**Background**

Hospitals, cold stores and data rooms run on the mains and keep a standby generator for the hours when it fails. They need an automatic transfer switch panel: a wall cabinet that connects a three-phase load to one supply or the other, and starts the generator itself. Buyers are panel installers, who wire it on site, and maintenance staff, who may have to work it by hand in a blackout.

**Goals**

- Carry 800 A continuously at 400 V, 50 Hz, with the neutral switched too, and change over with the load connected.
- Never join the two supplies, whatever fails. Hold each position without power.
- Complete a transfer within 6 s of the command, including a 1 s pause with the load off.
- Allow a transfer by hand with no more than 120 N.
- Take a padlock with a 6 mm shackle in the off position, with the drive dead.
- Cost no more than 3,500 euros to make, at 600 panels a year.

**Constraints**

- Space on the wall, with fixings and all fittings: 700 mm wide, 1,200 mm high, 550 mm deep with the door shut. Mass up to 130 kg, on four M10 anchors.
- Cables enter from below through M40 entries. Mains, generator and load each bring two single-core 240 mm² cables a pole, with lugs for two M12 bolts 40 mm apart. Every lug bolt must be reached from the front.
- Fault current 16 kA for 1 s; impulse voltage 8 kV.
- Indoor plant room up to 40 °C, IP54. At full load the air inside may be 15 K warmer than the room.
- The door locks with a key and opens at least 100°. With it open, live metal stays out of a finger's reach.
- Control power is 24 V, backed by the generator's starting battery.

**Design reasoning**

**1. What the loads ask for**

Three figures set the scale: 800 A through every joint, 16 kA for a second, and 24 heavy cables in a cabinet 700 mm wide at most. At 2 A/mm² the current needs 400 mm² of copper, so the bars are 40 × 10 mm, which also suits an M12 joint.

**2. One switch with a dead middle**

- Two motorised breakers with an interlock could do it. At about 280 mm wide each they fill most of the width before any drive or cable, and they would take most of the 3,500 euros.
- Two contactors need coil power all the time and drop out without it.
- I choose one changeover switch with positions I, O and II, held by springs.

**3. Decks behind each other**

Each supply has a four-pole deck about 340 mm wide, 300 mm high over its barriers and 70 mm deep. Side by side, two decks and a 176 mm drive need 856 mm. One above the other, the upper deck's cables must pass the lower deck's bars. Behind each other they take 140 mm of depth, and one spindle beside them works both.

**4. Sliding 800 A**

In each pole six copper blades bridge two fixed knives, three on each face, each under its own spring of about 70 N. The knife is 24 × 10 mm, 238 mm² after its chamfers: 800 / 238 = 3.4 A/mm². At 16 kA that is 67 A/mm², which warms the copper by about 30 K in a second. A stroke of 32 mm opens two gaps of 16 mm in series, each with three steel plates to split the arc.

**5. Snap, not creep**

Geared straight to the motor, the blades would move at about 22 mm/s and draw an arc for most of a second. Instead the motor lifts two rollers over a four-lobed cam against two springs. Each spring goes from about 490 to 735 N over 11 mm, so the pair stores 2 × 612 N × 11 mm = 13 J. Past the crest the springs throw the spindle on, and the cam's notches then hold it without power. Cam and rollers are hardened 42CrMo4.

A slot in the gear wheel gives the spindle 60° of free travel. At most 52° remains after a crest, so neither motor nor hand can slow the snap.

**6. A link that moves one deck only**

Each deck hangs on a hardened plate with a shaped window, worked by a crank pin. The first 26° of a throw move nothing; the next 64° move the blades 32 mm. From O the crest comes at 52°, when the blades have moved 13 mm of the 16 to first touch. From a closed position it comes at 38°, after 6 mm, and they part at 16. Contacts therefore make and break in the snap. While one deck moves, the other's pin runs in an arc about the spindle and locks it open. Steel does this, not software.

**7. Motor, hand and padlock**

- A 24 V gearmotor gives 13.9 N m at 21.6 rpm. Through 26:78 teeth the wheel turns at 43°/s with about 39 N m after losses. A bronze bridge supports the end of the motor's shaft.
- The hand shaft has 18 teeth: 39 N m × 18 / 78 = 9 N m, or 90 N on a 100 mm crank, before the drag of the gearmotor, which turns with it.
- A slide on the drive cover cuts off the motor before it uncovers the hand shaft. Its last step, free in O only, bolts the spindle and lines up two holes for a padlock.

**8. Reaching 24 lugs from the front**

Load, mains and generator bars stand in three rows, 80 mm clear of each other in depth. The load ends are cranked 23 mm right, the mains ends 23 mm left, and the generator ends stand 75 mm higher. A long socket then passes the bars to every bolt if the rear cables are fitted first, and nuts pressed in behind save the second spanner.

**9. Tight against dust, open to air**

A gutter and lip run round the door opening and press a 6 mm foam gasket by 2 mm. The wall brackets bolt into blind bosses welded over their holes, so the wall stays tight. The walls alone would leave about 25 K at 260 W of loss (260 W / (1.9 m² × 5.5 W/m²K)), so a fan blows in through a filter below and the air leaves through another above. The sheet is 1.5 mm: 2 mm would add about 10 kg, most of the margin in mass.

**10. Control with either supply dead**

Each supply feeds its own 24 V unit. These and the battery meet through diodes, so no contact joins the sources. A controller in the door measures both supplies, starts the generator and commands the motor.

**Making, at 600 panels a year**

- Cabinet, plates and brackets: laser and brake. No tools to pay for; bends need reliefs and inside radii near the sheet's thickness.
- Deck shells: pressed from BMC, which an arc doesn't melt. Both halves of both decks are alike, so one mould makes 2,400 a year. It asks for 1° of draft.
- Arc plates (48 a panel): stamped. Blade cages (16): injection moulded.
- Bars: flat copper, sawn or cut from plate, drilled and tinned. Contacts: copper, milled and silvered.
- Gears hobbed; spindle, pins and sleeves turned.
- Controller housing and keys: moulded in PC-ABS.
- Bought: gearmotor, fan, filter vents, locks, sintered bushes, current transformers, rail devices, display, fasteners.

**Assembly**

1. Weld body and door with their studs and hinges; coat them.
2. Fit wall brackets and gland plate.
3. Grease each deck's contacts and load them, the slider and the arc plates into one shell; close it with the other and bolt on its bars.
4. Stack decks, cranks and cam on the switch base; add springs, cheeks, motor plate, gears and cover. Grease the drive as it goes together.
5. Fit rails, ducts, load bars and switch to the mounting plate and wire it.
6. Hoist the plate onto its studs; fit the screen.
7. Fit the controller and locks, hang the door, connect loom and earth, add the vents.

**Check against the brief**

- 800 A: temperature rise and breaking on load to be tested. The density is 2 A/mm² in the bars (about 3 at a bolt hole) and 3.4 in the knives.
- Supplies never joined: met for control faults and welded contacts, since a stuck deck blocks the spindle before the other can close. Missed for a broken crank pin, link or slider, which could leave one deck shut while the other closes. A lock must act directly between the two sliders, at their ends away from the drive, so that neither can close unless the other is open. Its strength and insulation have to be worked out, and the shells' mould may need a change.
- Position held without power: met by the cam's notches, into which two springs press the rollers with 490 N each.
- Transfer: met while the snap brings the blades home. Even a full 180° takes 4.2 s, plus the 1 s pause: 5.2 s at rated voltage. If the motor has to push them home in two transfers running, the wheel crosses its 60° of free travel as well, and 240° at 43°/s would take 5.6 s, or 6.6 s with the pause. So after such a push the controller runs the motor back for about 0.9 s, which turns the wheel by about 40°, within the slot's free travel; that leaves 200° and 5.7 s, to be tested.
- Hand force: to be tested; estimated at 90 to 100 N without the gearmotor, which the crank turns backwards through its 139:1 gears. The 120 N leave 2.9 N m for that at the motor's shaft. If it drags more, the pinion needs a clutch that lets go in a transfer by hand.
- Padlock: met; the holes are 9 mm for the 6 mm shackle, and the locked slide holds the motor's interlock switch open.
- Space: met. 608 mm wide over the vents, 1,086 mm high with brackets turned out, 457 mm from wall to keys.
- Mass: to be weighed; estimated at 110 to 120 kg. Four M10 anchors: met by four brackets with 11 mm holes, each bearing about 320 N at 130 kg.
- Cable entries and lugs: met, with 24 M40 holes for the power cables and two M12 bolts 40 mm apart on each bar end. Access to the lug bolts: to be tested with cables in place. A socket 25 mm across passes the bare bars by only 1.5 mm.
- 16 kA: to be tested. At the peak the contact spots come close to melting silver, by estimate 0.35 V against 0.37. This is the first test to run. If they weld, the blades need stronger springs, and the drive must be recalculated for their drag.
- 8 kV: to be tested. It needs 8 mm of air. The neutral load bar would pass a hexagonal screen post at 7.8 mm if a corner faced it, so the posts are round, 13 mm across, which leaves 8.8 mm at any angle.
- IP54, and 15 K inside (estimate 10 K): to be tested.
- Key locks: met by two quarter-turn locks for a double-bit key. Door: met, 110°.
- Finger reach: to be tested. The screen is open below, and the lowest bar ends are at 180 mm. A hand would fit under an edge 45 mm above the floor, so the screen reaches down to 18 mm. That leaves 10.7 mm over the gland plate, less than a finger's thickness of 12 mm; a gland's nut and thread may stand up to 10 mm high there. The door stay, whose end would swing into the screen, lies under the roof. Below the mounting plate 22.7 mm stay open: a finger passes, but no hand, and it reaches 80 mm. The bar ends are 150 mm higher, but a cable lug hangs about 90 mm below its lower bolt, which is at 200 mm, so it ends only about 80 mm above the plate's edge. Each lug's barrel therefore needs an insulating sleeve, fitted with the cable.
- 24 V with battery backing: met through a 6 A breaker and a diode; motor and fan take 2.5 A.
- Cost: not costed; parts and labour have to be priced against the 3,500 euros before release. The single shell mould, the laser-cut steel and the switch built in place of two breakers serve it.

Trade-offs I accept: the lowest bar ends leave little height for bending, so the cables must be flexible. The brief doesn't promise that, so the buyer has yet to be asked. Dry contacts might not close fully, so their grease matters. I don't leave it to grease alone, since half-closed contacts at 800 A can start a fire: the limit switches for I and II must trip only with the blades fully home, so that the motor pushes until then. This is missed: the cam on the spindle meets their plungers about 30° early, when the blades are still 15 mm short. A steeper cam, or switches that the sliders press themselves, has to be worked out with the switches' tolerances. Only with that later trip can the controller tell that the motor hasn't pushed the blades home; it then returns to O and raises the alarm. In a transfer by hand the motor is cut off, so a label on the drive cover tells the user to turn the crank on to its stop for I or II, which pushes the blades home too, and for O to stop as soon as the pointer snaps there: cranked on, the switch would close the other supply. The cam's peak, estimated at 39 to 43 N m, takes all of the motor's rated torque, or slightly more, for a moment. That stays open: the gearmotor's maker must allow 15.3 N m at its shaft, or a stronger one is needed.

The lock between the sliders and the later trip of the limit switches are needed before release; the model that follows doesn't have them yet.

design.py (build123d, millimetres) builds the pieces and their assembly, and ends with product, the parts list, where each made piece names the folder of its shop programs. Its other words: bodies: what moves as one, the first standing still; joins: how the copies of a body hold; joints: a tree, each at 0 in the pose drawn; stops: copies that meet at the end of a range; loops: pins that close a linkage; couples: gears, screws, belts and cables; followers: pushed along until they touch; springs: their two ends; cables: drawn only; order: each copy with the way it comes from, and how far; show: about six seconds of the product at work; stands: false if it is held, hung or bolted down; mounted: what a wall, door or bench holds; along: threaded on before the wire is fixed; pushed: stays until it is moved on; yearly: how many are made in a year; spec: the ratings, loads, sizes and flows of such a product; drives: what moves each axis; tools: tool points with their payload. Part 1 of 6:

FILE: design.py
"""Automatic transfer switch panel, 400 V, 800 A, four poles: a steel cabinet with a motor-driven I-O-II switch and its controller."""

import math

from build123d import *


# ---- Cabinet. The door's face lies on y = 0.
WIDTH, HEIGHT, BODY_DEPTH = 600, 1000, 400
SHEET = 1.5  # body and door; also their inside bend radius
BODY_FRONT = 20
BODY_BACK = BODY_FRONT + BODY_DEPTH
GUTTER, LIP_EDGE = 23, 5.5  # wall to the sealing lip; y of the lip's edge
SEAM = 0.2  # gap at welded corners
DOOR_W, DOOR_H, DOOR_RIM = 596, 996, 16
GASKET_W, GASKET_T = 10, 6  # foam bead that the lip presses by 2
STIFFENER_X, STIFFENER_W, STIFFENER_H, STIFFENER_L = 210, 30, 14, 900
HINGE_X, HINGE_Y, HINGE_ZS = 291, 10, (130, 500, 870)  # concealed in the gutter
HINGE_PIN_D, KNUCKLE_D, HINGE_H, LEAF_H, HINGE_PLAY = 5, 9, 36, 16, 1.5
LEAF_ARM, RIM_SWEEP = 4, 9  # the arm's thickness; the room that the door's rim swings in
PIN_HEAD_D, PIN_HEAD_H, PIN_TAIL, CLIP_GROOVE = 8, 2, 3, (4, 0.75)  # groove for an E-clip DIN 6799 4
DOOR_SWING = 110
STAY_XS, STAY_Z, STAY_W, STAY_T, STAY_PLAY = (170, 30), HEIGHT - 31, 20, 3, 0.2  # its pins on door and roof; its middle plane, where its end swings clear of the screen
STAY_BRACKET_W, STAY_LEG, STAY_REACH, STAY_SPARE = 36, 25, 22, 4
STAY_PIN_D, STAY_HEAD_AF, STAY_HEAD_H, STAY_THREAD_L = 8, 13, 4, 12
LOCK_X, LOCK_ZS = -254, (80, 920)
LOCK_HEAD_D, LOCK_HEAD_H = 25, 4
LOCK_SEAL_T, LOCK_SEAL_GAP = 1, 0.8  # the head presses its seal onto the door
LOCK_D, LOCK_FLATS, LOCK_HOLE, LOCK_HOLE_FLATS = 22, 20, 22.5, 20.2  # standard quarter-turn cut-out
LOCK_GRIP, CAM_T, CAM_REACH = BODY_FRONT + SHEET, 4, 35  # the cam lies behind the body's flange
SIGN_SIDE, SIGN_Z, SIGN_T = 100, 189, 0.3
VENT_Y, VENT_ZS, VENT_W, VENT_PROUD = 210, (140, 860), 150, 8  # right wall: fan below, outlet above
VENT_FIELD, VENT_SLATS, VENT_RIB_PITCH = 118, 15, 39
VENT_CUT, VENT_DEEP, VENT_FLOOR = 124, 20, 10  # standard filter cut-out
VENT_GASKET, VENT_GASKET_T, VENT_GROOVE = ((140, 140, 7), (128, 128, 1)), 1.5, 1  # foam in a groove under the flange
FAN_W, FAN_T, FAN_PITCH, FAN_BORE, FAN_HUB, GUARD_T = 120, 38, 105, 115, 64, 2
ENTRY_Y, ENTRY_W, ENTRY_D, ENTRY_R = 246, 504, 296, 6  # cable opening in the floor
GLAND_RIM, GLAND_T, GLAND_GASKET_T, GLAND_STUD_L = 22, 3, 4, 12
GLAND_HOLE = 40.3  # takes an M40 gland or a membrane grommet
GLAND_ROW_XS = (-20, 20, -20, -20, 20, 16)  # from each pole: two cables rise under each bar's end
GLAND_ROW_YS = (-121, -79, -37, 21, 63, 121)  # 58 between glands leaves room to turn them
SIDE_GLAND_XS = (109, 167, 225)  # three earths at the back, two control cables before them
SIDE_GLANDS = [(x, GLAND_ROW_YS[-1]) for x in SIDE_GLAND_XS] + [(x, GLAND_ROW_YS[-3]) for x in SIDE_GLAND_XS[1:]]
GLAND_SPANS = (5, 3)  # between the studs along each edge
GLAND_STUDS = [((i / GLAND_SPANS[0] - 0.5) * (ENTRY_W + GLAND_RIM), (j / GLAND_SPANS[1] - 0.5) * (ENTRY_D + GLAND_RIM))
               for i in range(GLAND_SPANS[0] + 1) for j in range(GLAND_SPANS[1] + 1) if i in (0, GLAND_SPANS[0]) or j in (0, GLAND_SPANS[1])]
HANGER_X, HANGER_ZS = 210, (45, 955)  # wall brackets, turned inward as shipped
HANGER_W, HANGER_T, HANGER_STEP, HANGER_REACH = 50, 4, 20, 70
HANGER_ENDS, HANGER_BEND, HANGER_R = (16, 18), 24, 6  # beyond each hole; from the bolt to the step
HANGER_BOSS_D, HANGER_BOSS_L, HANGER_THREAD, HANGER_DRILL = 30, 19, 12.5, 15  # blind, so the brackets are turned from outside and the wall stays tight
WALL_EARTH_YZ, DOOR_EARTH_XZ = (60, 410), (245, 130)  # the studs of the door's bond
WIRE_D, HEAVY_WIRE_D, BOND_D = 2.2, 3.2, 4.5  # 0.75, 2.5 and 6 mm2
TAP_WIRE_D, SURGE_WIRE_D = 3.6, 5  # 2.5 and 6 mm2, double insulated
LOOM_D, LOOM_BESIDE = 18, 18  # the door loom in its spiral wrap lies beside its studs
DOOR_CLIPS, WALL_CLIP_YZ = ((165, 460), (165, 720)), (150, 770)
LEVER_XZ, LEVER_STUD_L = (160, 300), 90  # the hand lever hangs inside the door
LEVER_L, LEVER_W, LEVER_T, LEVER_HOLE = 100, 32, 8, 7
SOCKET_D, SOCKET_L, SOCKET_NOSE, SOCKET_BALL_Z = 30, 70, (26, 5), 16  # the lever swings clear of the selector
SOCKET_BORE, SOCKET_SQUARE_L = 17.5, 32  # bored out behind its square
GRIP_D, GRIP_L, GRIP_PIN_D, GRIP_COLLAR = 25, 80, 10, (13, 4)  # revolving handle M8
PLUNGER_D, PLUNGER_L, BALL_D, BALL_OUT = 4, 9, 2.5, 0.8  # ball plunger M4, flush in the socket

# ---- Mounting plate. Places on it are x and the height over the floor.
PLATE_W, PLATE_H, PLATE_T, PLATE_RIM = 546, 940, 2, 16
SPACER_L = 20  # behind the plate
PLATE_Y = BODY_BACK - SHEET - SPACER_L - PLATE_T
PLATE_STUDS = [(x, z) for z in (55, 945) for x in (-245, 245)] + [(-255, 320), (200, 345), (-255, 700), (200, 675)]  # at the corners and by the risers' feet
HOOK_HOLE, PLATE_HOOKS = 22, [(-245, 903), (245, 903)]  # the loaded plate and the switch are lifted by hoist
EARTH_X, EARTH_Z, EARTH_L, EARTH_W, EARTH_T, EARTH_OFF = 166, 162, 150, 60, 5, 12  # beside the screen; its lugs hang over their glands
EARTH_BOLT_XS, EARTH_BOLT_Y = (-52, 0, 52), -12  # for palms up to 42 wide
EARTH_FIX_XS, EARTH_BOND_X, EARTH_STRAP_X, EARTH_ROW_Y = (-26, 26), -60, 63, 20  # the row above the palms
STRAP_W, STRAP_T, STRAP_STUD_Y = 20, 3, 340  # bonds the body with 60 mm2
RAIL_W, RAIL_H, RAIL_T, RAIL_TROUGH = 35, 7.5, 1, 27  # DIN rail 35 x 7.5, EN 60715
CONTROL_RAIL, TERMINAL_RAIL = (-15, 886, 430), (165, 250, 135)  # x, height, length
DUCT_W, DUCT_H, DUCT_WALL, DUCT_PITCH, DUCT_SLOT = 25, 40, 1.5, 20, 10
TOP_DUCT, SIDE_DUCT, UPPER_DUCT, DROP_DUCT = (15, 815, 500), (255, 512, 578), (5, 957, 440), (215, 886, 116)  # x, height, length
CROSS_DUCT = (162, 322, 160)  # brings the sensing wires out through the screen
MODULE = 17.8  # one pole of a modular device
MODULAR_CASE, TERMINAL_CASE = (85, 44, 45), (48, 32, 24)  # height, shoulder, nose
MOUTH_Z, MOUTH_DEEP = 20, 6  # wire mouths, from the rail's face
ROW = {"mains": 4 * MODULE, "generator": 4 * MODULE, "mains supply": 4 * MODULE, "generator supply": 4 * MODULE, "battery": 2 * MODULE,
       **dict.fromkeys(("diode", "thermostat", "motor", "to I", "to II"), MODULE)}
WAYS = dict(zip(ROW, (4, 4, 8, 8, 2, 1, 2, 1, 3, 3)))
ROW_L = sum(ROW.values())  # the devices on the control rail, from the left
ROW_X = {name: sum(list(ROW.values())[:i]) + (w - ROW_L) / 2 for i, (name, w) in enumerate(ROW.items())}
TERMINALS, TERMINAL_W, EARTH_TERMINAL_W, END_STOP_W = 8, 6.2, 8.2, 8
TEST_BLOCK_W, TEST_WAYS = 49.2, 6
TERMINAL_ROW_L = TERMINALS * TERMINAL_W + 2 * EARTH_TERMINAL_W + TEST_BLOCK_W
SCREEN_XS, SCREEN_ZS, SCREEN_EDGE, SCREEN_T, SCREEN_HOLE = (-256, 76), (302, 785), 12, 2, 7.5  # posts, the lower ones above the bars' cranks, and margin
SCREEN_FOOT, SCREEN_LEFT, SCREEN_GAP, SCREEN_LIFT = 18, -274, 3, 8  # its lower edge, too near the gland plate for a finger; its left side, which passes the switch's base; its gap to plate, switch and duct; its lift over the floor's lip
SCREEN_SLOT, SCREEN_SLOT_GRID, SCREEN_VENTS = (70, 8), (16, 80, 10, 2), ((160, 185), (698, 165))  # too narrow for a finger
REAR_GUARD_X, REAR_GUARD_FOOT, REAR_GUARD_HOLES = SCREEN_XS[1] + SCREEN_EDGE - SCREEN_T, 24, ((15, -60), (15, 60))
POST_L, POST_D, POST_FLATS, POST_STUD, POST_THREAD, POST_DRILL = 288, 13, (11, 8), 8, 12, 17  # flats: across, and their length
STEADY_ROD_L, STEADY_NUT_L, STEADY_HOLE = 160, 60, 12.5  # two of the decks' ties end in long nuts that steady the screen

# ---- Switch. Its frame has x across, y up and z toward the door, from the face of its base.
SWITCH_Z, RISER_H, BASE_T = 510, 86, 6
SWITCH_OFF = RISER_H + BASE_T  # the load bars pass behind it
RISER_XS, RISER_T, RISER_FLANGE, RISER_HOLE_X = (-259, 139), 3, 25, 14  # screw lines; web's back to them
RISER_TOP_Y, RISER_FOOT_Y, RISER_END, RISER_STUB, RISER_HOOK_Z = 60, 160, 12, 18, 32
BASE_LEFT = -270
POLES, POLE_PITCH, FIRST_POLE = 4, 80, -205  # L1, L2, L3, N
POLE_XS = [FIRST_POLE + POLE_PITCH * i for i in range(POLES)]
POLE_STEPS = [(POLE_PITCH * i, 0) for i in range(POLES)]
GLAND_HOLES = [(pole + x, y) for x, y in zip(GLAND_ROW_XS, GLAND_ROW_YS) for pole in POLE_XS] + SIDE_GLANDS
SHELL_H, SHELL_Y, SHELL_WALL, DRAFT = 35, 90, 4, 1  # one of the two like halves of a deck
DECK_ZS = (SHELL_H, 3 * SHELL_H)  # contact planes: mains behind, generator in front
CHAMBER_X0 = -20.5  # from the pole's middle
CHAMBER_X1 = CHAMBER_X0 + POLE_PITCH - SHELL_WALL
SHELL_X0, SHELL_X1 = CHAMBER_X0 - SHELL_WALL, CHAMBER_X0 + POLES * POLE_PITCH
TIE_X, TIE_Y, TIE_BOSS, TIE_LUG = 47, 80, 7, 8
TIES = [(TIE_X + POLE_PITCH * i, s * TIE_Y) for i in range(-1, POLES) for s in (-1, 1)]
STEADY_TIES, CARRIER_TIES = [TIES[0], TIES[-3]], TIES[2:-2]
CARRIER_X, CARRIER_W, CARRIER_T = FIRST_POLE + TIE_X + POLE_PITCH, 180, 2  # on the front deck, as wide as its rail
ARRESTER_W, ARRESTER_DEPTH = 4 * MODULE, 66  # the arresters' flags and plug-in modules stand out of the screen
SPIGOT_D, SPIGOT_H = 10.4, 2.5  # round the upper ties; they enter the other half's lower ones
DECK_SCREW, DECK_GRIP, NUT_POCKET = (49, 66), 7, 7.3  # four screws keep a deck shut until it is tied down
DECK_SCREWS = [(p + DECK_SCREW[0], s * DECK_SCREW[1]) for p, _ in POLE_STEPS[::POLES - 1] for s in (-1, 1)]
BAR_W, BAR_T, BAR_HOLE, BAR_END, BAR_STEP = 40, 10, 13.5, 20, 40  # bar end 40 for M12, DIN 43673; 2 A/mm2
BAR_PAD = BAR_STEP + 2 * BAR_END
TONGUE_W, TONGUE_TIP, TONGUE_ROOT, TAB_ROOT, TONGUE_R = 24, 22, 66, 72, 8
PEG_Y, PEG_D, PEG_H, SENSE_X, SENSE_Y, TAB_HOLE_Y = 79, 8, 4, 12, 100, 130
KNIFE_SEAT_W, KNIFE_SEAT_YS, PEG_SEAT_W = 17, (52, 57), 12
LEAD_IN, LEAD_DROP, KNIFE_CHAMFER = 2.5, 0.8, 1  # the bevel on which a blade rides up; the arc burns there, clear of the running face
BLADE_L, BLADE_W, BLADE_T, BLADE_END_T, WAIST_L = 92, 5.2, 8, 12, 37
BLADE_PITCH, BLADE_SPRING_YS = 5.4, (2, -4, 2)  # three blades lie side by side on each face of the knives, each under its own spring
PACK = [(BLADE_PITCH * (i - 1), y) for i, y in enumerate(BLADE_SPRING_YS)]
PACK_W = 2 * BLADE_PITCH + BLADE_W
BLADE_X = (TONGUE_W - PACK_W) / 2  # shut, the pack lies flush with the knife's near edge
STROKE = 32  # opens two gaps of 16 in each pole
SPINE_W, SPINE_T, SPINE_CLEAR = 36, 9, 4  # the open blades close onto it, which leaves each 0.5 for wear; its end stops short of the shell
CAGE_H, CAGE_TOP, CAGE_SCREW, CAGE_WALL = 16.5, 29.5, (12, 11), 2.2  # heights from the contact plane
CAGE_GAP, CAGE_LEG, CAGE_FORK, CAGE_R, SPRING_ROOM = PACK_W + 0.6, 3.5, (9, 9), 1.2, 0.8
CAGE_SCREWS = [(s * CAGE_SCREW[0], s * CAGE_SCREW[1]) for s in (-1, 1)]
CONTACT_SPRING = dict(wire=1, outer=5, active_coils=8, free_length=17.5, fitted_length=14)  # 70 N a blade
ARC_XS, ARC_T, ARC_Y0, ARC_Y1, ARC_R = (15.5, 20.5, 25.5), 1.5, 26, 64, 1.5  # all stand between the knife and the open blade
ARC_SEAT, ARC_FUNNEL, ARC_FUNNEL_ANGLE = 13, 3, 20  # deep slots keep the plates upright, and the other half's funnels find them
ARC_COMB_RIM, ARC_VENT_XS, ARC_VENT_H = (4, 3), (23, 32), 12
LOAD_Z = -45  # middle of the load bars
LOAD_LUG, MAINS_LUG, GENERATOR_LUG = (23, -290), (-23, -290), (0, -215)  # the cable ends' middles from the pole's: a socket reaches each lug bolt past the bars and cables before it
BAR_CRANK, BAR_KNEE, BAR_CORNER_R = 45, 10, 8
LUG_NUT_SHANK, LUG_NUT_SEAT, LUG_NUT_KNURL = 3, 3.5, 0.2  # the knurl is so much wider than its drilled seat
LINK_RUN_YS, LINK_BOLT_Y = (182, 202), 255  # where the load links turn back, and where they meet the load bars
SUPPORT_YS, SUPPORT_L, SUPPORT_T, BAR_CLAMP_H = (-162, 160), 300, 20, 20
SUPPORT_ROD_L, SUPPORT_ROD_TAIL = 265, 8  # through the lower combs; its end behind the plate's face
SUPPORT_X = sum(POLE_XS) / POLES
SUPPORT_SCREW_XS = [x + POLE_PITCH / 2 for x in POLE_XS[:-1]]
PACKER_T = 20  # sets the generator bar 80 clear of the mains bar, as that is of the load bar: room for two lugs 240 mm2
MAINS_BAR_Z, GENERATOR_BAR_Z = DECK_ZS[0] + BAR_T, DECK_ZS[1] + BAR_T + PACKER_T
SUPPORT_H, BAR_SPACER_H, NOTCH_W = SWITCH_OFF + LOAD_Z, MAINS_BAR_Z - LOAD_Z, BAR_W + 0.4
CT_Y, CT_W, CT_H, CT_T, CT_SCREW = -189, 70, 89, 30, (28, -22)
CT_TOP, CT_POST_X, CT_POST_H = 98, 26, 4  # its terminals face the door, beside the bars
SADDLE_WINDOW, SADDLE_FOOT, SADDLE_PEG, SADDLE_XS = (8, 20), 11, (5, 7), POLE_XS[2:]  # wire saddles on the lower clamp and in the drive cover

# ---- Drive. Its frame is the switch's, moved to the spindle. It is drawn in position I, mains on.
SPINDLE_X, THROW = 175, 90  # degrees from O to I or II
DRIVE_X0, DRIVE_X1, CHEEK_Y, CHEEK_H, CHEEK_T, CHEEK_FLANGE = -80, 96, 121, 125, 3, 26
DRIVE_Y = CHEEK_Y + CHEEK_FLANGE
CHEEK_SCREW_XS, CHEEK_SCREW_Y = (-62, 0, 62), 138
BEARING_PLATE_T = 5
HEX_AF, JOURNAL_D, SQUARE = 17, 16, 12
PRESS_FIT, PUSH_FIT, RUN_FIT, SLIP_FIT, SLOT_PLAY, END_PLAY = 0.03, 0.02, 0.05, 0.1, 0.15, 0.1
SPINDLE_PLAY = 0.3  # at each end, for the scatter of the bent cheeks
BUSH_OD, BUSH_L, BUSH_FLANGE_D, BUSH_FLANGE_T = 22, 16, 28, 3
SPINDLE_START, HEX_ZS = BUSH_FLANGE_T - BUSH_L, (BUSH_FLANGE_T + SPINDLE_PLAY, CHEEK_H - BUSH_FLANGE_T - SPINDLE_PLAY)
CRANK_R, CRANK_T, CRANK_HUB_D, CRANK_EYE_D, CRANK_PIN_D, CRANK_PIN_L = 46, 10, 34, 20, 10, 22
CRANK_ZS = (DECK_ZS[0] - SPINE_T / 2 + 1, DECK_ZS[1] + SPINE_T / 2 - 1)  # the faces toward the links
SLEEVE_D, COLLAR_BORE, COLLAR_NECK, COLLAR_D = 22, 20, 24, 32
SLEEVE_L = HEX_ZS[1] - CRANK_ZS[1]
LINK_T, LINK_RIM, LINK_SCREW, LINK_LAP, LINK_R, LINK_HOLE = 5, 9, (-35, 9), 20, 5, 6.1  # close holes for M6
LINK_HEEL, LINK_REACH, LINK_SPARE = -30, 77, 2.5  # the edges that land on the buffers, shut and open; its room while they give
BUFFER_W, BUFFER_H, BUFFER_T = 30, 16, 8  # polyurethane 90 Shore A
STOP_POST_W, STOP_POST_T, STOP_POST_Y, STOP_POST_TENON = 36, 6, 39, (16, 5)
STOP_POST_L = CHEEK_H - 2 * SPINDLE_PLAY
CRANK_LAG, WORK_ANGLE, CREST = 20, 64, 52  # a crank behind the pointer; its turn for one stroke; the springs' dead centre from O
OVERSWING = 5  # past I and II the spindle runs out against the springs before it meets a stop
STAR_Z, STAR_T, LOBE_AT, LOBE_R, FLANK_R, VALLEY_R = 2 * SHELL_H, 10, 28, 4, 30, 7.5
NOTCH_R = 14  # larger than the roller, which runs through each notch without striking the far flank
COLLAR_L = STAR_Z - STAR_T / 2 - CRANK_ZS[0] - CRANK_T
CORNER_RELIEF = 2  # drilled at the corners of the hardened hexagon, so that it doesn't crack
STOP_L, STOP_W, STOP_T, STOP_SCREW_XS = 32, 20, 8, (9, 23)
ROLLER_D, ROLLER_BORE, ROLLER_W = 22, 8, 7
ROLLER_JOURNAL, ROLLER_TREAD = 10, ROLLER_W - 2 * SLOT_PLAY  # a solid roller runs on a bronze ring
ROLLER_PIN_L, ROLLER_THREAD_L, ROLLER_HEAD, ROLLER_SLOT = 24, 12.5, (12, 1.2), (1.5, 1.5)
ROLLER_Y = 32  # at rest between two lobes
ROLLER_LIFT = LOBE_AT + LOBE_R + ROLLER_D / 2 - ROLLER_Y
YOKE_T, YOKE_W, YOKE_GAP, YOKE_TAIL, SEAT_T = 4, 40, 0.3, 16, 3
YOKE_NOSE, YOKE_OUT = 30, 12  # beyond the spindle; beyond the cheek
MAIN_SPRING = dict(wire=4, outer=26, active_coils=11, free_length=94, fitted_length=72)  # 490 N at rest, 735 N on the crest
SPRING_Y = CHEEK_Y - MAIN_SPRING["fitted_length"]
GEAR_MODULE, WHEEL_TEETH, PINION_TEETH, GEAR_W, BACKLASH = 2, 78, 26, 12, 0.15
GEAR_RATIO = WHEEL_TEETH / PINION_TEETH
DRIVE_TORQUE, DRIVE_SPEED = 39, 43  # N m and degrees a second at the wheel, from 13.9 N m at 21.6 rpm
HAND_TEETH, HAND_ANGLE, HAND_HUB_L, HAND_SHAFT_END = 18, -128, 14, 194  # the hand lever turns the wheel too, with 90 N at its grip; the shaft ends behind the selector
HAND_AT = GEAR_MODULE * (WHEEL_TEETH + HAND_TEETH) / 2
HAND_XY = (HAND_AT * math.cos(math.radians(HAND_ANGLE)), HAND_AT * math.sin(math.radians(HAND_ANGLE)))
DETENT_D, DETENT_W = 10, 2.5  # the groove in which the lever's ball catches
WHEEL_Z = CHEEK_H + BUSH_L + 2 * END_PLAY
DOG_Z = WHEEL_Z + BUSH_L - BUSH_FLANGE_T + 2 * END_PLAY
DETENT_Z = WHEEL_Z + GEAR_W + HAND_HUB_L + SOCKET_BALL_Z
FREE_ANGLE = 60  # the spindle may snap ahead of the wheel by this, which is more than either throw has left after the dead centre
MOTOR_ANGLE, MOTOR_AT = -60, GEAR_MODULE * (WHEEL_TEETH + PINION_TEETH) / 2
MOTOR_XY = (MOTOR_AT * math.cos(math.radians(MOTOR_ANGLE)), MOTOR_AT * math.sin(math.radians(MOTOR_ANGLE)))
MOTOR_D, MOTOR_CAN_D, MOTOR_GEAR_L, MOTOR_CAN_L, MOTOR_BOSS, MOTOR_PCD = 56, 52, 61.5, 92, 32, 44
MOTOR_SHAFT, MOTOR_SHAFT_L = 12, 32
SHAFT_KEY, SHAFT_KEY_L, SHAFT_KEY_Z = 4, 20, 18  # DIN 6885 A
KEYWAY_W, KEYWAY_RS = SHAFT_KEY + RUN_FIT, (3.5, 7.8)  # the hub's width, D10; the floors in shaft and hub
PINION_HUB_D, PINION_HUB_L = 28, 10
BRIDGE_T, BRIDGE_RIM, BRIDGE_SCREWS = 4, 10, ((27, -27), (27, 27))  # bears the motor shaft's end; from the motor's axis
BRIDGE_BORE, BRIDGE_Z = MOTOR_SHAFT - PUSH_FIT + RUN_FIT, WHEEL_Z + GEAR_W + SPINDLE_PLAY
BRIDGE_SPACER_D, BRIDGE_SPACER_L = 16, BRIDGE_Z - CHEEK_H - BEARING_PLATE_T
LIMIT_CAM_R, LIMIT_CAM_T, LIMIT_LOBE_R, LIMIT_GAP, LIMIT_PRESS = 20, 15, 14, 0.5, 1.8
LIMIT_TURNS = (0, -90, -180)  # the switches for I, O and II
MICRO_L, MICRO_H, MICRO_T, MICRO_PLUNGER, MICRO_HOLES = 27.8, 15.9, 10.3, (6.3, 10.75), ((-11.1, 5.15), (11.1, -5.15))  # size V3
PILLAR_L, PILLAR_STUD = 60, 12
COVER_Z = CHEEK_H + BEARING_PLATE_T + PILLAR_L + SHEET
COVER_XS, COVER_Y = (-85.5, DRIVE_X1 + 1 + SHEET), DRIVE_Y + 1 + SHEET  # its left rim laps the decks
COVER_SADDLES = ((82, -40), (82, 40))
COVER_RIMS = (190, 70, 50, 70)  # right, top, left, bottom
MODE_KEY_XY, MODE_KEY_HOLE, MODE_KEY_NOTCH = (55, 98), 22.3, (3.2, 13)  # standard 22 mm hole
WIRE_HOLE = 20  # behind the mode key
POINTER_D, POINTER_T, POINTER_REACH, POINTER_HUB_D, POINTER_LIFT = 70, 10, 50, 24, 2
POINTER_NOTCH_W, POINTER_NOTCH_AT = 18, 25  # it faces the selector's bolt in O only
POINTER_Z = COVER_Z + POINTER_LIFT
SPINDLE_END = POINTER_Z + POINTER_T
TICK_AT, TICK_L, TICK_W = 58, 12, 2  # cut through, since paint would fill an engraving
CRANK_LABEL_XY, CRANK_LABEL = (-30, 98), (84, 44)  # on the cover, between pointer and mode key

# ---- Selector on the drive cover: down AUTO, as drawn; middle HAND; up LOCK. Places are from the spindle, heights from the cover's face.
SELECTOR_STEP, SELECTOR_T, SELECTOR_PLAY, SELECTOR_R = 14, 4, 0.2, 3  # the hasp is of the same plate
SELECTOR_TRAVEL, SELECTOR_Z = 2 * SELECTOR_STEP, SELECTOR_T + SELECTOR_PLAY
BOLT_W, BOLT_TIP = 16, -POINTER_D / 2 - 2 - SELECTOR_STEP  # in HAND it is still 2 clear of the pointer
SELECTOR_LEFT, SELECTOR_FOOT, SHUTTER_RIM = -36, -166, 24
SOCKET_HOLE, SHUTTER_XY = SOCKET_D + 2, (HAND_XY[0], HAND_XY[1] - SELECTOR_STEP)  # it passes the lever's socket in HAND only
SELECTOR_PINS, SELECTOR_PIN_D, SELECTOR_PIN_HOLE = ((0, -76), (0, -126)), 12, 8.2
SELECTOR_HEAD_AF, SELECTOR_HEAD_H, SELECTOR_THREAD_L = 17, 5, 18
HASP_LEFT, HASP_YS = -40, (-146, -42)
EAR_XS, EAR_RIM = (40, 45), 10  # outer faces of the selector's ear and the hasp's; each blanks the other's hole except in LOCK
PADLOCK_Y, PADLOCK_Z, PADLOCK_HOLE = -102, 28, 9  # parallel to the cover, for shackles up to 7
INDEX_XY, INDEX_HOLE = (23, -78), 4.5  # an index plunger holds each of the three settings
INDEX_PLUNGER_D = 8  # body's thread
INDEX_PLUNGER_PITCH = 1  # thread pitch, fine
INDEX_PLUNGER_PIN = 4  # pin diameter, hardened, -0.02 to -0.05
INDEX_PLUNGER_TRAVEL = 4  # the pin stands out by, and draws back by
INDEX_PLUNGER_THREAD = 15  # thread length under the hexagon
INDEX_PLUNGER_AF = 10  # hexagon across flats
INDEX_PLUNGER_HEX = 5  # hexagon height
INDEX_PLUNGER_KNOB = 18  # knob diameter
INDEX_PLUNGER_KNOBH = 17  # knob height
RAMP_X, RAMP_YS, RAMP_W, RAMP_H, RAMP_ANGLE = -21, (-132, -112), 10, 25, 30  # the selector cam's flat face, from its heel to the ramp
RAMP_TIP = RAMP_YS[1] + RAMP_W / math.tan(math.radians(RAMP_ANGLE))
RAMP_SCREWS, RAMP_THREAD = [(RAMP_X - RAMP_W / 2, y) for y in (-127, -115)], 13
INTERLOCK_Y, INTERLOCK_PRESS = -101, 4.5  # the cam presses the interlock switch in HAND and LOCK; it opens at 2
INTERLOCK_W, INTERLOCK_T, INTERLOCK_ENDS, INTERLOCK_HOLES = 31, 30, (-55, 12), ((-10, 0), (10, 0))  # position switch EN 50047
INTERLOCK_AXIS, INTERLOCK_REACH, INTERLOCK_TRAVEL, INTERLOCK_STEM_D, INTERLOCK_ROLLER, INTERLOCK_ENTRY = 12.5, 31, 6, 8, (11, 4), (20, 9)
INTERLOCK_X = RAMP_X - INTERLOCK_PRESS + INTERLOCK_REACH
INTERLOCK_SCREWS = [(INTERLOCK_X, INTERLOCK_Y + x) for x, _ in INTERLOCK_HOLES]

# ---- Controller. Places are from the middle of its face; z = 0 on the door.
CONTROLLER_Z, BEZEL_W, BEZEL_H, BEZEL_R, BEZEL_PROUD = 880, 246, 178, 4, 12
BORDER_W, BORDER_H, OVERLAY_T = 4, 0.5, 0.3  # a raised border guards the overlay's edge
CASE_WALL, SKIRT_T, CASE_R, ROOT_R, MOULD_PLAY = 2.5, 2, 4, 0.6, 0.2
RIB_END_R, STEP_R = 0.8, 0.4  # where a rib meets a wall; in the recesses for overlay, window and keys
CUTOUT_W, CUTOUT_H, SKIRT_L, BACK_COVER_H = 220, 160, 20, 10
CASE_W, CASE_H = CUTOUT_W - 2, CUTOUT_H - 2
WINDOW_XY, WINDOW_W, WINDOW_H = (-20, 22.5), 88, 54
WINDOW_T, WINDOW_LEDGE, OVERLAY_LAP, PANE_R = 1, 2.5, 1, 1
KEY_D, SOURCE_KEY_H, KEY_PROUD = 16, 15, 1.2
KEY_WALL, KEY_FLANGE, KEY_FLANGE_T, KEY_STEM_D, KEY_GRIP = 1.4, 0.8, 1.2, 5.5, 3
KEY_PLAY, KEY_FREE = 0.4, 0.5  # round the cap and before its flange, so that the bezel can't hold a switch down
KEY_BACK = -KEY_FREE - KEY_FLANGE_T
KEY_RIBS, KEY_RIB_R, KEY_CRUSH = 4, 0.5, 0.2  # crush ribs in the stem, so much tighter than the button
KEY_COLLAR_H, KEY_COLLAR_T, KEY_SEAL_T, KEY_SEAL_HOLE = 2.3, 1.3, 0.5, 5.2  # a rubber skin shuts each key's well from behind
KEY_SEAL_FIELDS = ((-80, 104, -57, -24.5), (29, 104, -57, 56))
WHITE_KEYS = [(61.5, 43.5), (41.5, 23.5), (61.5, 23.5), (81.5, 23.5), (41.5, 3.5), (61.5, 3.5), (92, -25), (92, -45), (-67.5, -35), (-27.5, -35)]
SOURCE_KEYS = [(6, -35), (35, -35)]
KEYS = WHITE_KEYS + SOURCE_KEYS
LAMP_D, LAMP_HEAD_D = 3, 3.6
LAMP_BARB_D, LAMP_BARB_ZS = 3.2, (-0.5, -1.4)
LAMPS = [(-95, 35), (-95, 27.5), (-85.5, -15), (-9.5, -15), (-67.5, -22.5), (-47.5, -22.5), (-27.5, -22.5), (6, -47), (35, -47), (58, -23), (58, -35), (58, -47)]
BOARD_W, BOARD_H, BOARD_R, BOARD_T, BOARD_Z = 208, 148, 3, 1.6, -6  # its front face
BOARD_SCREWS = [(82, 44), (41, 44), (76, -12), (20.5, -20), (-47.5, -35), (-80, 10), (0, -70)]  # beside keys and plugs
CASE_SCREWS = [(x, y) for x in (-97, 97) for y in (-67, 67)]
RIB_T, LEDGE_XS, LEDGE_REACH = 1.3, (-45, 45), 6  # ledges in the skirt bear the board's edges
FACE_RIBS, FACE_RIB_H = ((0, 62, 0), (0, -62, 0), (-90, 0, 90)), 4  # middle and direction of the ribs behind the face
SEAL_W, SEAL_T, SEAL_GAP = 6, 3, 1.9  # the land presses the gasket by a good third, and the rim stops on the door
SEAL_LAND = (CASE_W + 9, CASE_H + 9)
BOSS_WALL, BOARD_PILOT, LCD_PILOT, BOARD_HOLE, WELL_D = 1.5, 2.4, 1.8, 3.2, 6.4  # for thread-forming screws 2.9 and 2.2
BACK_WALL_T, BACK_RIB_Y, BACK_VENTS, BACK_VENT, BACK_VENT_PITCH, BACK_VENT_Y = 2, 25, 9, (24, 2.5), 10, 50
LCD_W, LCD_H, LCD_FRAME, LCD_VIEW, LCD_Z = 93, 70, (83, 50, 7.6), (72, 40), 1.5  # module of 128 x 64 dots
LCD_HOLES = [(x, y) for x in (-44, 44) for y in (-32.5, 32.5)]
LCD_PINS, LCD_PIN_PITCH, LCD_PIN_ROW, LCD_SOCKET_H = 20, 2.54, (-12, 32.5), 3.4
TACT_H, TACT_BODY_H, TACT_BUTTON_D, KEY_TRAVEL = 9.5, 3.5, 3.5, 0.25
PLUG_XS, PLUG_Y, PLUG_W, PLUG_D, PLUG_H = (-67.5, -22.5, 22.5, 67.5), -61, 41, 12, 30
PLUG_PLACES = [(x, PLUG_Y) for x in PLUG_XS] + [(PLUG_XS[-1], -PLUG_Y)]
PLUG_WAYS, PLUG_PITCH, HEADER, PLUG_NOSE = 8, 5.08, (42.6, 8.6, 12), (40.6, 6.4, 8)
PLUG_CODES, CODE_RIB = "ABCDE", (1.4, 1)  # each header has a rib at another way, so that no plug fits its neighbour's
CLAMP_Y, CLAMP_Z, CLAMP_OUT, CLAMP_BOSS_D = 50, -10, 6, 10
CLAMP_TONGUE, CLAMP_HOOK, INSERT_D, INSERT_L = (8, 3), 1.6, 5, 8

# ---- Standard fasteners
PITCH = {3: 0.5, 4: 0.7, 5: 0.8, 6: 1, 8: 1.25, 12: 1.75}
CLEAR = {3: 3.4, 4: 4.5, 5: 5.5, 6: 6.6, 8: 9, 10: 11}
CAP_HEAD = {3: 5.5, 4: 7, 5: 8.5, 6: 10}
PAN_HEAD = {2.2: (4.2, 1.8), 2.9: (5.5, 2.4), 4: (8, 3.1), 5: (9.5, 3.7), 6: (12, 4.6)}
HEXAGON = {4: (7, 2.8, 3.2), 6: (10, 4, 5.2), 8: (13, 5.3, 6.8), 12: (18, 7.5, 10.8)}  # across flats, head, nut
NYLON_COLLAR = {6: (9.4, 8, 1.8), 8: (12.2, 10.4, 2.4)}  # of a lock nut: foot, top, height
CLINCH = {4: (5.4, 7.9, 2), 6: (8.7, 11, 4), 8: (10.5, 12.7, 5.5), 12: (16, 24, 10)}  # hole, body, height
WASHER = {4: (4.3, 9, 0.8), 6: (6.4, 12, 1.6), 8: (8.4, 16, 1.6)}
WIDE_WASHER = (6.4, 18, 1.6)  # ISO 7093 M6, under every screw that bears on laminate or polycarbonate
WASHER_T, CONICAL_T, STRAP_WASHER_T, SENSE_WASHER_T, RING_T, TOOTHED_T, STUD_FLANGE_T = 1.6, 3, 2, 1.2, 1, 0.7, 1.2
GLAND_GAP = STUD_FLANGE_T + WASHER_T  # a washer on each stud stops the plate when its gasket is pressed by 30%
RELIEF_W, THREAD_LEAD = 2, 0.8  # undercut behind a turned thread; chamfer at its start
DRILL_POINT = 0.3  # of its diameter, at 118 degrees

ON = (Align.CENTER, Align.CENTER, Align.MIN)
UNDER = (Align.CENTER, Align.CENTER, Align.MAX)
CUT = Mode.SUBTRACT


def span(x0, x1, y0, y1, radius=0, mode=Mode.ADD):
    """A rectangle in the open sketch, by its edges."""
    with Locations(((x0 + x1) / 2, (y0 + y1) / 2)):
        if radius:
            RectangleRounded(abs(x1 - x0), abs(y1 - y0), radius, mode=mode)
        else:
            Rectangle(abs(x1 - x0), abs(y1 - y0), mode=mode)


def holes(d, places, plane=Plane.XY, reach=200):
    """Through holes in the open part, square to a plane."""
    with Locations(*[plane.location * Pos(x, y) for x, y in places]):
        Cylinder(d / 2, 2 * reach, mode=CUT)


def round_roots(builder, z, radius=ROOT_R):
    """Rounds the foot of everything that stands on the level z of a moulding."""
    fillet([edge for face in builder.faces().filter_by(Plane.XY) if abs(face.center().Z - z) < 0.01 for edge in face.edges()], radius)


def round_rib_ends(builder, radius=RIB_END_R):
    """Rounds the upright inside corners of the ribs that were added last."""
    fillet([edge for edge in builder.edges(Select.LAST) if abs((edge % 0).Z) > 0.9 and edge.is_interior], radius)


def polar(r, degrees):
    return (r * math.cos(math.radians(degrees)), r * math.sin(math.radians(degrees)))


def both_sides(side):
    """Points on the right of the y axis, and back along their mirror images."""
    return side + [(-x, y) for x, y in side[::-1]]


def folded(middle, t):
    """The section of a strip bent at right angles along its middle line, with an inside radius of its thickness."""
    points = [Vector(p) for p in middle]
    ways = [(b - a).normalized() for a, b in zip(points, points[1:])]
    normals = [Vector(-w.Y, w.X) * (t / 2) for w in ways]
    shifts = [normals[0], *(a + b for a, b in zip(normals, normals[1:])), normals[-1]]
    left, right = ([p + s * side for p, s in zip(points, shifts)] for side in (1, -1))
    with BuildSketch() as section:
        Polygon(*right, *left[::-1], align=None)
        for i, (a, b) in enumerate(zip(ways, ways[1:]), 1):
            inner, outer = (left[i], right[i]) if a.cross(b).Z > 0 else (right[i], left[i])
            fillet(section.vertices().sort_by_distance(inner)[0], t)
            fillet(section.vertices().sort_by_distance(outer)[0], 2 * t)
    return section.sketch


def pan(w, h, rims):
    """A sheet with its face on z = 0 and four rims (right, top, left, bottom) folded down, closing at the corners."""
    with BuildPart() as tray:
        Box(w - 4 * SHEET, h - 4 * SHEET, SHEET, align=UNDER)
        for i, rim in enumerate(rims):
            out, along = (w / 2, h / 2) if i % 2 == 0 else (h / 2, w / 2)
            across = Plane.XZ.rotated((0, 0, 90 * i))
            with BuildSketch(across):
                add(folded([(out - 4 * SHEET, -SHEET / 2), (out - SHEET / 2, -SHEET / 2), (out - SHEET / 2, -rim)], SHEET))
            extrude(amount=along - 2 * SHEET, both=True)
            with BuildSketch(across):
                span(out - SHEET, out, -rim, -2.5 * SHEET)
            extrude(amount=along - SHEET - SEAM, both=True)
    return tray.part


# ---- Cabinet


def make_body():
    """Back and side walls in one sheet; each wall ends in a gutter and a sealing lip."""
    wall, lip, flange = (WIDTH - SHEET) / 2, WIDTH / 2 - GUTTER - SHEET / 2, BODY_FRONT + SHEET / 2
    side = [(lip, LIP_EDGE), (lip, flange), (wall, flange), (wall, BODY_BACK - SHEET / 2)]
    with BuildPart() as body:
        extrude(folded(both_sides(side), SHEET), HEIGHT, dir=(0, 0, 1))
        with Locations((0, BODY_FRONT, 0), (0, BODY_FRONT, HEIGHT)):  # the lips end just short of those of roof and floor
            Box(WIDTH - 2 * (GUTTER - SHEET), 2 * BODY_FRONT, 2 * (GUTTER + SHEET + SEAM), mode=CUT)
        with Locations(*[(wall, VENT_Y, z) for z in VENT_ZS]):
            Box(2 * SHEET, VENT_CUT, VENT_CUT, mode=CUT)
        holes(CLEAR[8], [(s * HANGER_X, z) for s in (-1, 1) for z in HANGER_ZS], Plane.XZ.offset(-BODY_BACK))
    return body.part


def end_panel(opening):
    """Roof or floor, welded flush between the walls, its outer face on z = 0."""
    half, flange = WIDTH / 2 - GUTTER + SHEET - SEAM, BODY_FRONT + SHEET / 2
    with BuildPart() as panel:
        with BuildSketch():
            span(SHEET - WIDTH / 2, WIDTH / 2 - SHEET, BODY_FRONT + SHEET, BODY_BACK - SHEET, SHEET)
            span(-half - SHEET, half + SHEET, BODY_FRONT, BODY_FRONT + 3 * SHEET, mode=CUT)  # bend reliefs
            if opening:
                with Locations((0, ENTRY_Y)):
                    RectangleRounded(ENTRY_W, ENTRY_D, ENTRY_R, mode=CUT)
        extrude(amount=SHEET)
        with BuildSketch(Plane.YZ):
            add(folded([(2 * BODY_FRONT, SHEET / 2), (flange, SHEET / 2), (flange, GUTTER + SHEET / 2), (LIP_EDGE, GUTTER + SHEET / 2)], SHEET))
        extrude(amount=half, both=True)
    return panel.part


def make_roof():
    return end_panel(opening=False)


def make_floor():
    return end_panel(opening=True)


def make_door():
    with BuildPart() as door:
        add(pan(DOOR_W, DOOR_H, [DOOR_RIM] * 4))
        with BuildSketch():
            with Locations(*[(LOCK_X, z - HEIGHT / 2) for z in LOCK_ZS]):
                Circle(LOCK_HOLE / 2)
            with Locations((LOCK_X, 0)):
                Rectangle(LOCK_HOLE_FLATS, DOOR_H, mode=Mode.INTERSECT)
            with Locations((0, CONTROLLER_Z - HEIGHT / 2)):
                Rectangle(CUTOUT_W, CUTOUT_H)
        extrude(amount=-SHEET, mode=CUT)
    return door.part


def make_door_stiffener():
    leg = (STIFFENER_W - SHEET) / 2
    with BuildPart() as channel:
        with BuildSketch(Plane.XZ):
            add(folded([(-leg, STIFFENER_H), (-leg, SHEET / 2), (leg, SHEET / 2), (leg, STIFFENER_H)], SHEET))
        extrude(amount=STIFFENER_L / 2, both=True)
    return channel.part


# Gaskets: outside and inside as width, height and corner radius; thickness; holes.
LIP_W, LIP_H = WIDTH - 2 * GUTTER - SHEET, HEIGHT - 2 * GUTTER - SHEET
DOOR_GASKET = (LIP_W + GASKET_W, LIP_H + GASKET_W, 8), (LIP_W - GASKET_W, LIP_H - GASKET_W, 3), GASKET_T, []
GLAND_GASKET = (ENTRY_W + 2 * GLAND_RIM, ENTRY_D + 2 * GLAND_RIM, ENTRY_R), (ENTRY_W, ENTRY_D, ENTRY_R), GLAND_GASKET_T, GLAND_STUDS
CONTROLLER_GASKET = (CASE_W + 2 * SEAL_W, CASE_H + 2 * SEAL_W, SEAL_W), (CASE_W, CASE_H, CASE_R), SEAL_T, []
GASKET_HOLE = 12.5


def flat_gasket(outside, inside, t, studs):
    with BuildPart() as gasket:
        with BuildSketch():
            RectangleRounded(*outside)
            RectangleRounded(*inside, mode=CUT)
        extrude(amount=t)
        if studs:
            holes(GASKET_HOLE, studs)
    return gasket.part


def make_door_gasket():
    return flat_gasket(*DOOR_GASKET)


def make_hinge_leaf():
    """The body's half of a hinge, welded into the gutter. The door's rim swings round its knuckle."""
    lip, floor, arm = WIDTH / 2 - GUTTER - HINGE_X, BODY_FRONT - HINGE_Y, LEAF_ARM / 2
    with BuildPart() as leaf:
        with BuildSketch() as section:
            Circle(KNUCKLE_D / 2)
            Polygon((0, -arm), (0, arm), (-RIM_SWEEP, arm), (-RIM_SWEEP, floor), (lip + SHEET, floor), (lip, floor - SHEET), (lip, -arm), align=None)
            fillet([v for v in section.vertices() if v.X < 0], 0.8)
        extrude(amount=LEAF_H / 2, both=True)
        Hole(HINGE_PIN_D / 2)
    return leaf.part


def make_hinge_fork():
    """The door's half of a hinge, welded into the corner of its rim."""
    rim, face, r = DOOR_W / 2 - SHEET - HINGE_X, SHEET - HINGE_Y, KNUCKLE_D / 2
    with BuildPart() as fork:
        with BuildSketch() as section:
            Polygon((-r, r), (-r, face), (rim - SHEET, face), (rim, face + SHEET), (rim, r), align=None)
            fillet(section.vertices().group_by(Axis.Y)[-1], r)
        extrude(amount=HINGE_H / 2, both=True)
        Hole(HINGE_PIN_D / 2)
        Box(2 * KNUCKLE_D, KNUCKLE_D + 1, LEAF_H + HINGE_PLAY, mode=CUT)
    return fork.part


def groove(d, z0, z1):
    """A turned groove in the open part, down to the diameter d."""
    with BuildSketch(Plane.XZ) as section:
        span(d / 2, d, z0, z1)
    revolve(section.sketch.faces(), Axis.Z, mode=CUT)


def make_hinge_pin():
    with BuildPart() as pin:
        Cylinder(HINGE_PIN_D / 2 - SLIP_FIT, HINGE_H + PIN_TAIL, align=UNDER)
        chamfer(pin.edges().sort_by(Axis.Z)[0], 0.5)
        Cylinder(PIN_HEAD_D / 2, PIN_HEAD_H, align=ON)
        groove(CLIP_GROOVE[0], -HINGE_H - END_PLAY - CLIP_GROOVE[1], -HINGE_H - END_PLAY)
    return pin.part


STAY_PINS = [Vector(x, seat + STAY_REACH, STAY_Z) for x, seat in zip(STAY_XS, (SHEET, BODY_FRONT + SHEET))]
STAY_SHUT = STAY_PINS[1] - STAY_PINS[0]
STAY_OPEN = STAY_PINS[1] - (Pos(HINGE_X, HINGE_Y) * Rot(0, 0, DOOR_SWING) * Pos(-HINGE_X, -HINGE_Y) * Pos(STAY_PINS[0])).position


def make_door_stay():
    """Pivots on the door; the end of its slot meets the pin on the roof and stops the door before the hinges are strained."""
    hole = STAY_PIN_D + STAY_PLAY
    with BuildPart() as stay:
        with BuildSketch():
            with Locations((STAY_OPEN.length / 2, 0)):
                SlotCenterToCenter(STAY_OPEN.length + STAY_SPARE, STAY_W)
            start, end = STAY_SHUT.length - STAY_SPARE, STAY_OPEN.length - STAY_PLAY / 2
            SlotCenterPoint(((start + end) / 2, 0), (end, 0), hole, mode=CUT)
            Circle(hole / 2, mode=CUT)
        extrude(amount=STAY_T)
    return stay.part


def make_stay_bracket():
    """An angle whose leg is welded on at y = 0; the stay slides over its face at z = 0."""
    t = STAY_T
    with BuildPart() as bracket:
        with BuildSketch(Plane.YZ):
            add(folded([(t / 2, -STAY_LEG), (t / 2, -t / 2), (STAY_REACH + STAY_W / 2, -t / 2)], t))
        extrude(amount=STAY_BRACKET_W / 2, both=True)
        fillet(bracket.edges().filter_by(Axis.Z).group_by(Axis.Y)[-1], STAY_W / 2)
        holes(6 + STAY_PLAY, [(0, STAY_REACH)])
    return bracket.part


def threaded_end(d, z, length):
    """A stud under a shoulder at z in the open part, with its chamfer and undercut."""
    with Locations((0, 0, z)):
        Cylinder(d / 2 - 0.75 * PITCH[d], RELIEF_W, align=UNDER)
    with Locations((0, 0, z - length + THREAD_LEAD)):
        Cylinder(d / 2, length - THREAD_LEAD - RELIEF_W, align=ON)
        Cone(d / 2 - THREAD_LEAD, d / 2, THREAD_LEAD, align=UNDER)

def shoulder_bolt(thread, thread_l, d, shoulder, af, head):
    """Its shoulder's foot lies on z = 0."""
    with BuildPart() as pin:
        Cylinder(d / 2, shoulder, align=ON)
        with BuildSketch(Plane.XY.offset(shoulder)):
            RegularPolygon(af / 2, 6, major_radius=False)
        extrude(amount=head)
        threaded_end(thread, 0, thread_l)
    return pin.part


def make_stay_pin():
    return shoulder_bolt(6, STAY_THREAD_L, STAY_PIN_D, STAY_T + 2 * STAY_PLAY, STAY_HEAD_AF, STAY_HEAD_H)


def lock_section():
    with BuildSketch() as section:
        Circle(LOCK_D / 2)
        Rectangle(LOCK_FLATS, LOCK_D, mode=Mode.INTERSECT)
    return section.sketch


def make_lock_housing():
    with BuildPart() as housing:
        with Locations((0, 0, LOCK_SEAL_GAP)):
            Cylinder(LOCK_HEAD_D / 2, LOCK_HEAD_H - LOCK_SEAL_GAP, align=ON)
        fillet(housing.edges().sort_by(Axis.Z)[-1], 2.5)
        with BuildSketch(Plane.XY.offset(LOCK_SEAL_GAP)):
            add(lock_section())
        extrude(amount=2 * END_PLAY - LOCK_GRIP - LOCK_SEAL_GAP)
        with Locations((0, 0, -7)):
            Cylinder(8, 12, align=ON, mode=CUT)
        holes(12, [(0, 0)])
    return housing.part


def make_lock_seal():
    with BuildPart() as seal:
        with BuildSketch():
            Circle(LOCK_HEAD_D / 2)
            add(lock_section(), mode=CUT)
        extrude(amount=LOCK_SEAL_T)
    return seal.part


def make_lock_insert():
    """The plug for a 5 mm double-bit key."""
    with BuildPart() as insert:
        with Locations((0, 0, -7)):
            Cylinder(7.9, 4, align=ON)
            Cylinder(2.5, 10, align=ON)
            Box(2, 12, 9, align=ON)
            Cylinder(5.95, LOCK_GRIP - 7, align=UNDER)
        with Locations((0, 0, -LOCK_GRIP)):
            Box(8, 8, CAM_T - 2 * END_PLAY, align=UNDER)
            Cylinder(2.5, 16, mode=CUT)
    return insert.part


def make_lock_nut():
    with BuildPart() as nut:
        with BuildSketch():
            RegularPolygon(13.5, 6, major_radius=False, rotation=30)
            Circle(LOCK_D / 2, mode=CUT)
        extrude(amount=5)
    return nut.part


def make_lock_cam():
    with BuildPart() as cam:
        with BuildSketch():
            Circle(9.5)
            span(-CAM_REACH, 0, -9.5, 9.5)
            Rectangle(8, 8, mode=CUT)
        extrude(amount=-CAM_T)
        with BuildSketch(Plane.YZ.offset(-CAM_REACH)):  # ramps that draw the door onto its gasket
            Polygon((4, 0), (9.5, -2.5), (9.5, 0), align=None)
            mirror(about=Plane.YZ)
        extrude(amount=18, mode=CUT)
    return cam.part


def make_warning_sign():
    with BuildPart() as sign:
        with BuildSketch() as outline:
            Polygon((-SIGN_SIDE / 2, 0), (SIGN_SIDE / 2, 0), (0, polar(SIGN_SIDE, 60)[1]), align=None)
            fillet(outline.vertices(), 1.5)
        extrude(amount=SIGN_T)
    return sign.part


def make_vent_grille():
    pitch = VENT_FIELD / VENT_SLATS
    with BuildPart() as grille:
        with BuildSketch():
            RectangleRounded(VENT_W, VENT_W, 5)
        extrude(amount=VENT_PROUD)
        fillet(grille.edges().group_by(Axis.Z)[-1], 3)
        Box(VENT_W - 6, VENT_W - 6, 2, align=ON, mode=CUT)  # clips over the frame's flange
        Box(VENT_FIELD, VENT_FIELD, VENT_PROUD, align=ON, mode=CUT)
        with BuildSketch(Plane.YZ):  # louvres that shed water outward
            with GridLocations(pitch, 1, VENT_SLATS, 1):
                Polygon((1, 2.5), (3, 2.5), (-1, VENT_PROUD - 0.5), (-3, VENT_PROUD - 0.5), align=None)
        extrude(amount=VENT_FIELD / 2, both=True)
        with Locations(*[(s * VENT_RIB_PITCH / 2, 0, VENT_PROUD) for s in (-1, 1)]):
            Box(2, VENT_FIELD, VENT_PROUD - 2, align=UNDER)
    return grille.part


def make_vent_frame():
    tube = VENT_CUT - 0.4
    with BuildPart() as frame:
        Box(VENT_W - 6, VENT_W - 6, 2, align=ON)
        add(flat_gasket(*VENT_GASKET, VENT_GROOVE, []), mode=CUT)
        Box(tube, tube, VENT_DEEP, align=UNDER)
        with BuildSketch(Plane.XZ, Plane.YZ):  # barbs behind the wall
            Polygon((tube / 2, -SHEET), (tube / 2, -8), (tube / 2 + 0.8, -SHEET), align=None)
            mirror(about=Plane.YZ)
        extrude(amount=12, both=True)
        with Locations((0, 0, VENT_FLOOR - VENT_DEEP)):
            Box(VENT_FIELD + 1, VENT_FIELD + 1, VENT_DEEP, align=ON, mode=CUT)
        holes(FAN_BORE, [(0, 0)])
        with GridLocations(FAN_PITCH, FAN_PITCH, 2, 2):
            Hole(2)
    return frame.part


def make_vent_gasket():
    return flat_gasket(*VENT_GASKET, VENT_GASKET_T, [])


def make_filter_mat():
    with BuildPart() as mat:
        Box(VENT_FIELD + 1, VENT_FIELD + 1, VENT_DEEP + 2 - VENT_FLOOR, align=UNDER)
    return mat.part


def make_fan_frame():
    with BuildPart() as frame:
        with BuildSketch(Plane.XY, Plane.XY.offset(FAN_T - 5)):
            RectangleRounded(FAN_W, FAN_W, 6)
        extrude(amount=5)
        Cylinder(FAN_W / 2 - 0.2, FAN_T, align=ON)
        holes(FAN_BORE, [(0, 0)])
        Cylinder(FAN_HUB / 2, 5, align=ON)
        with PolarLocations((FAN_BORE + FAN_HUB) / 4, 3):
            Box((FAN_BORE - FAN_HUB) / 2 + 2, 5, 5, align=ON)
        with GridLocations(FAN_PITCH, FAN_PITCH, 2, 2):
            Hole(2.15)
    return frame.part


def make_fan_rotor():
    low, high = 5.4, FAN_T - 0.5
    with BuildPart() as rotor:
        with Locations((0, 0, (low + high) / 2)):
            with PolarLocations((FAN_BORE + FAN_HUB) / 4 - 3, 5):
                Box(34, 42, 1.5, rotation=(42, 0, 0))
            Cylinder(FAN_HUB / 2, high - low)
            Cylinder(FAN_BORE / 2 - 1.5, high - low, mode=Mode.INTERSECT)
    return rotor.part


def make_fan_guard():
    with BuildPart() as guard:
        with BuildSketch():
            for r in range(58, 10, -8):
                Circle(r)
                Circle(r - 2, mode=CUT)
            for angle in (45, -45):
                Rectangle(FAN_PITCH * math.sqrt(2), 3, rotation=angle)
            with GridLocations(FAN_PITCH, FAN_PITCH, 2, 2):
                Circle(5)
                Circle(CLEAR[4] / 2, mode=CUT)
        extrude(amount=GUARD_T)
    return guard.part
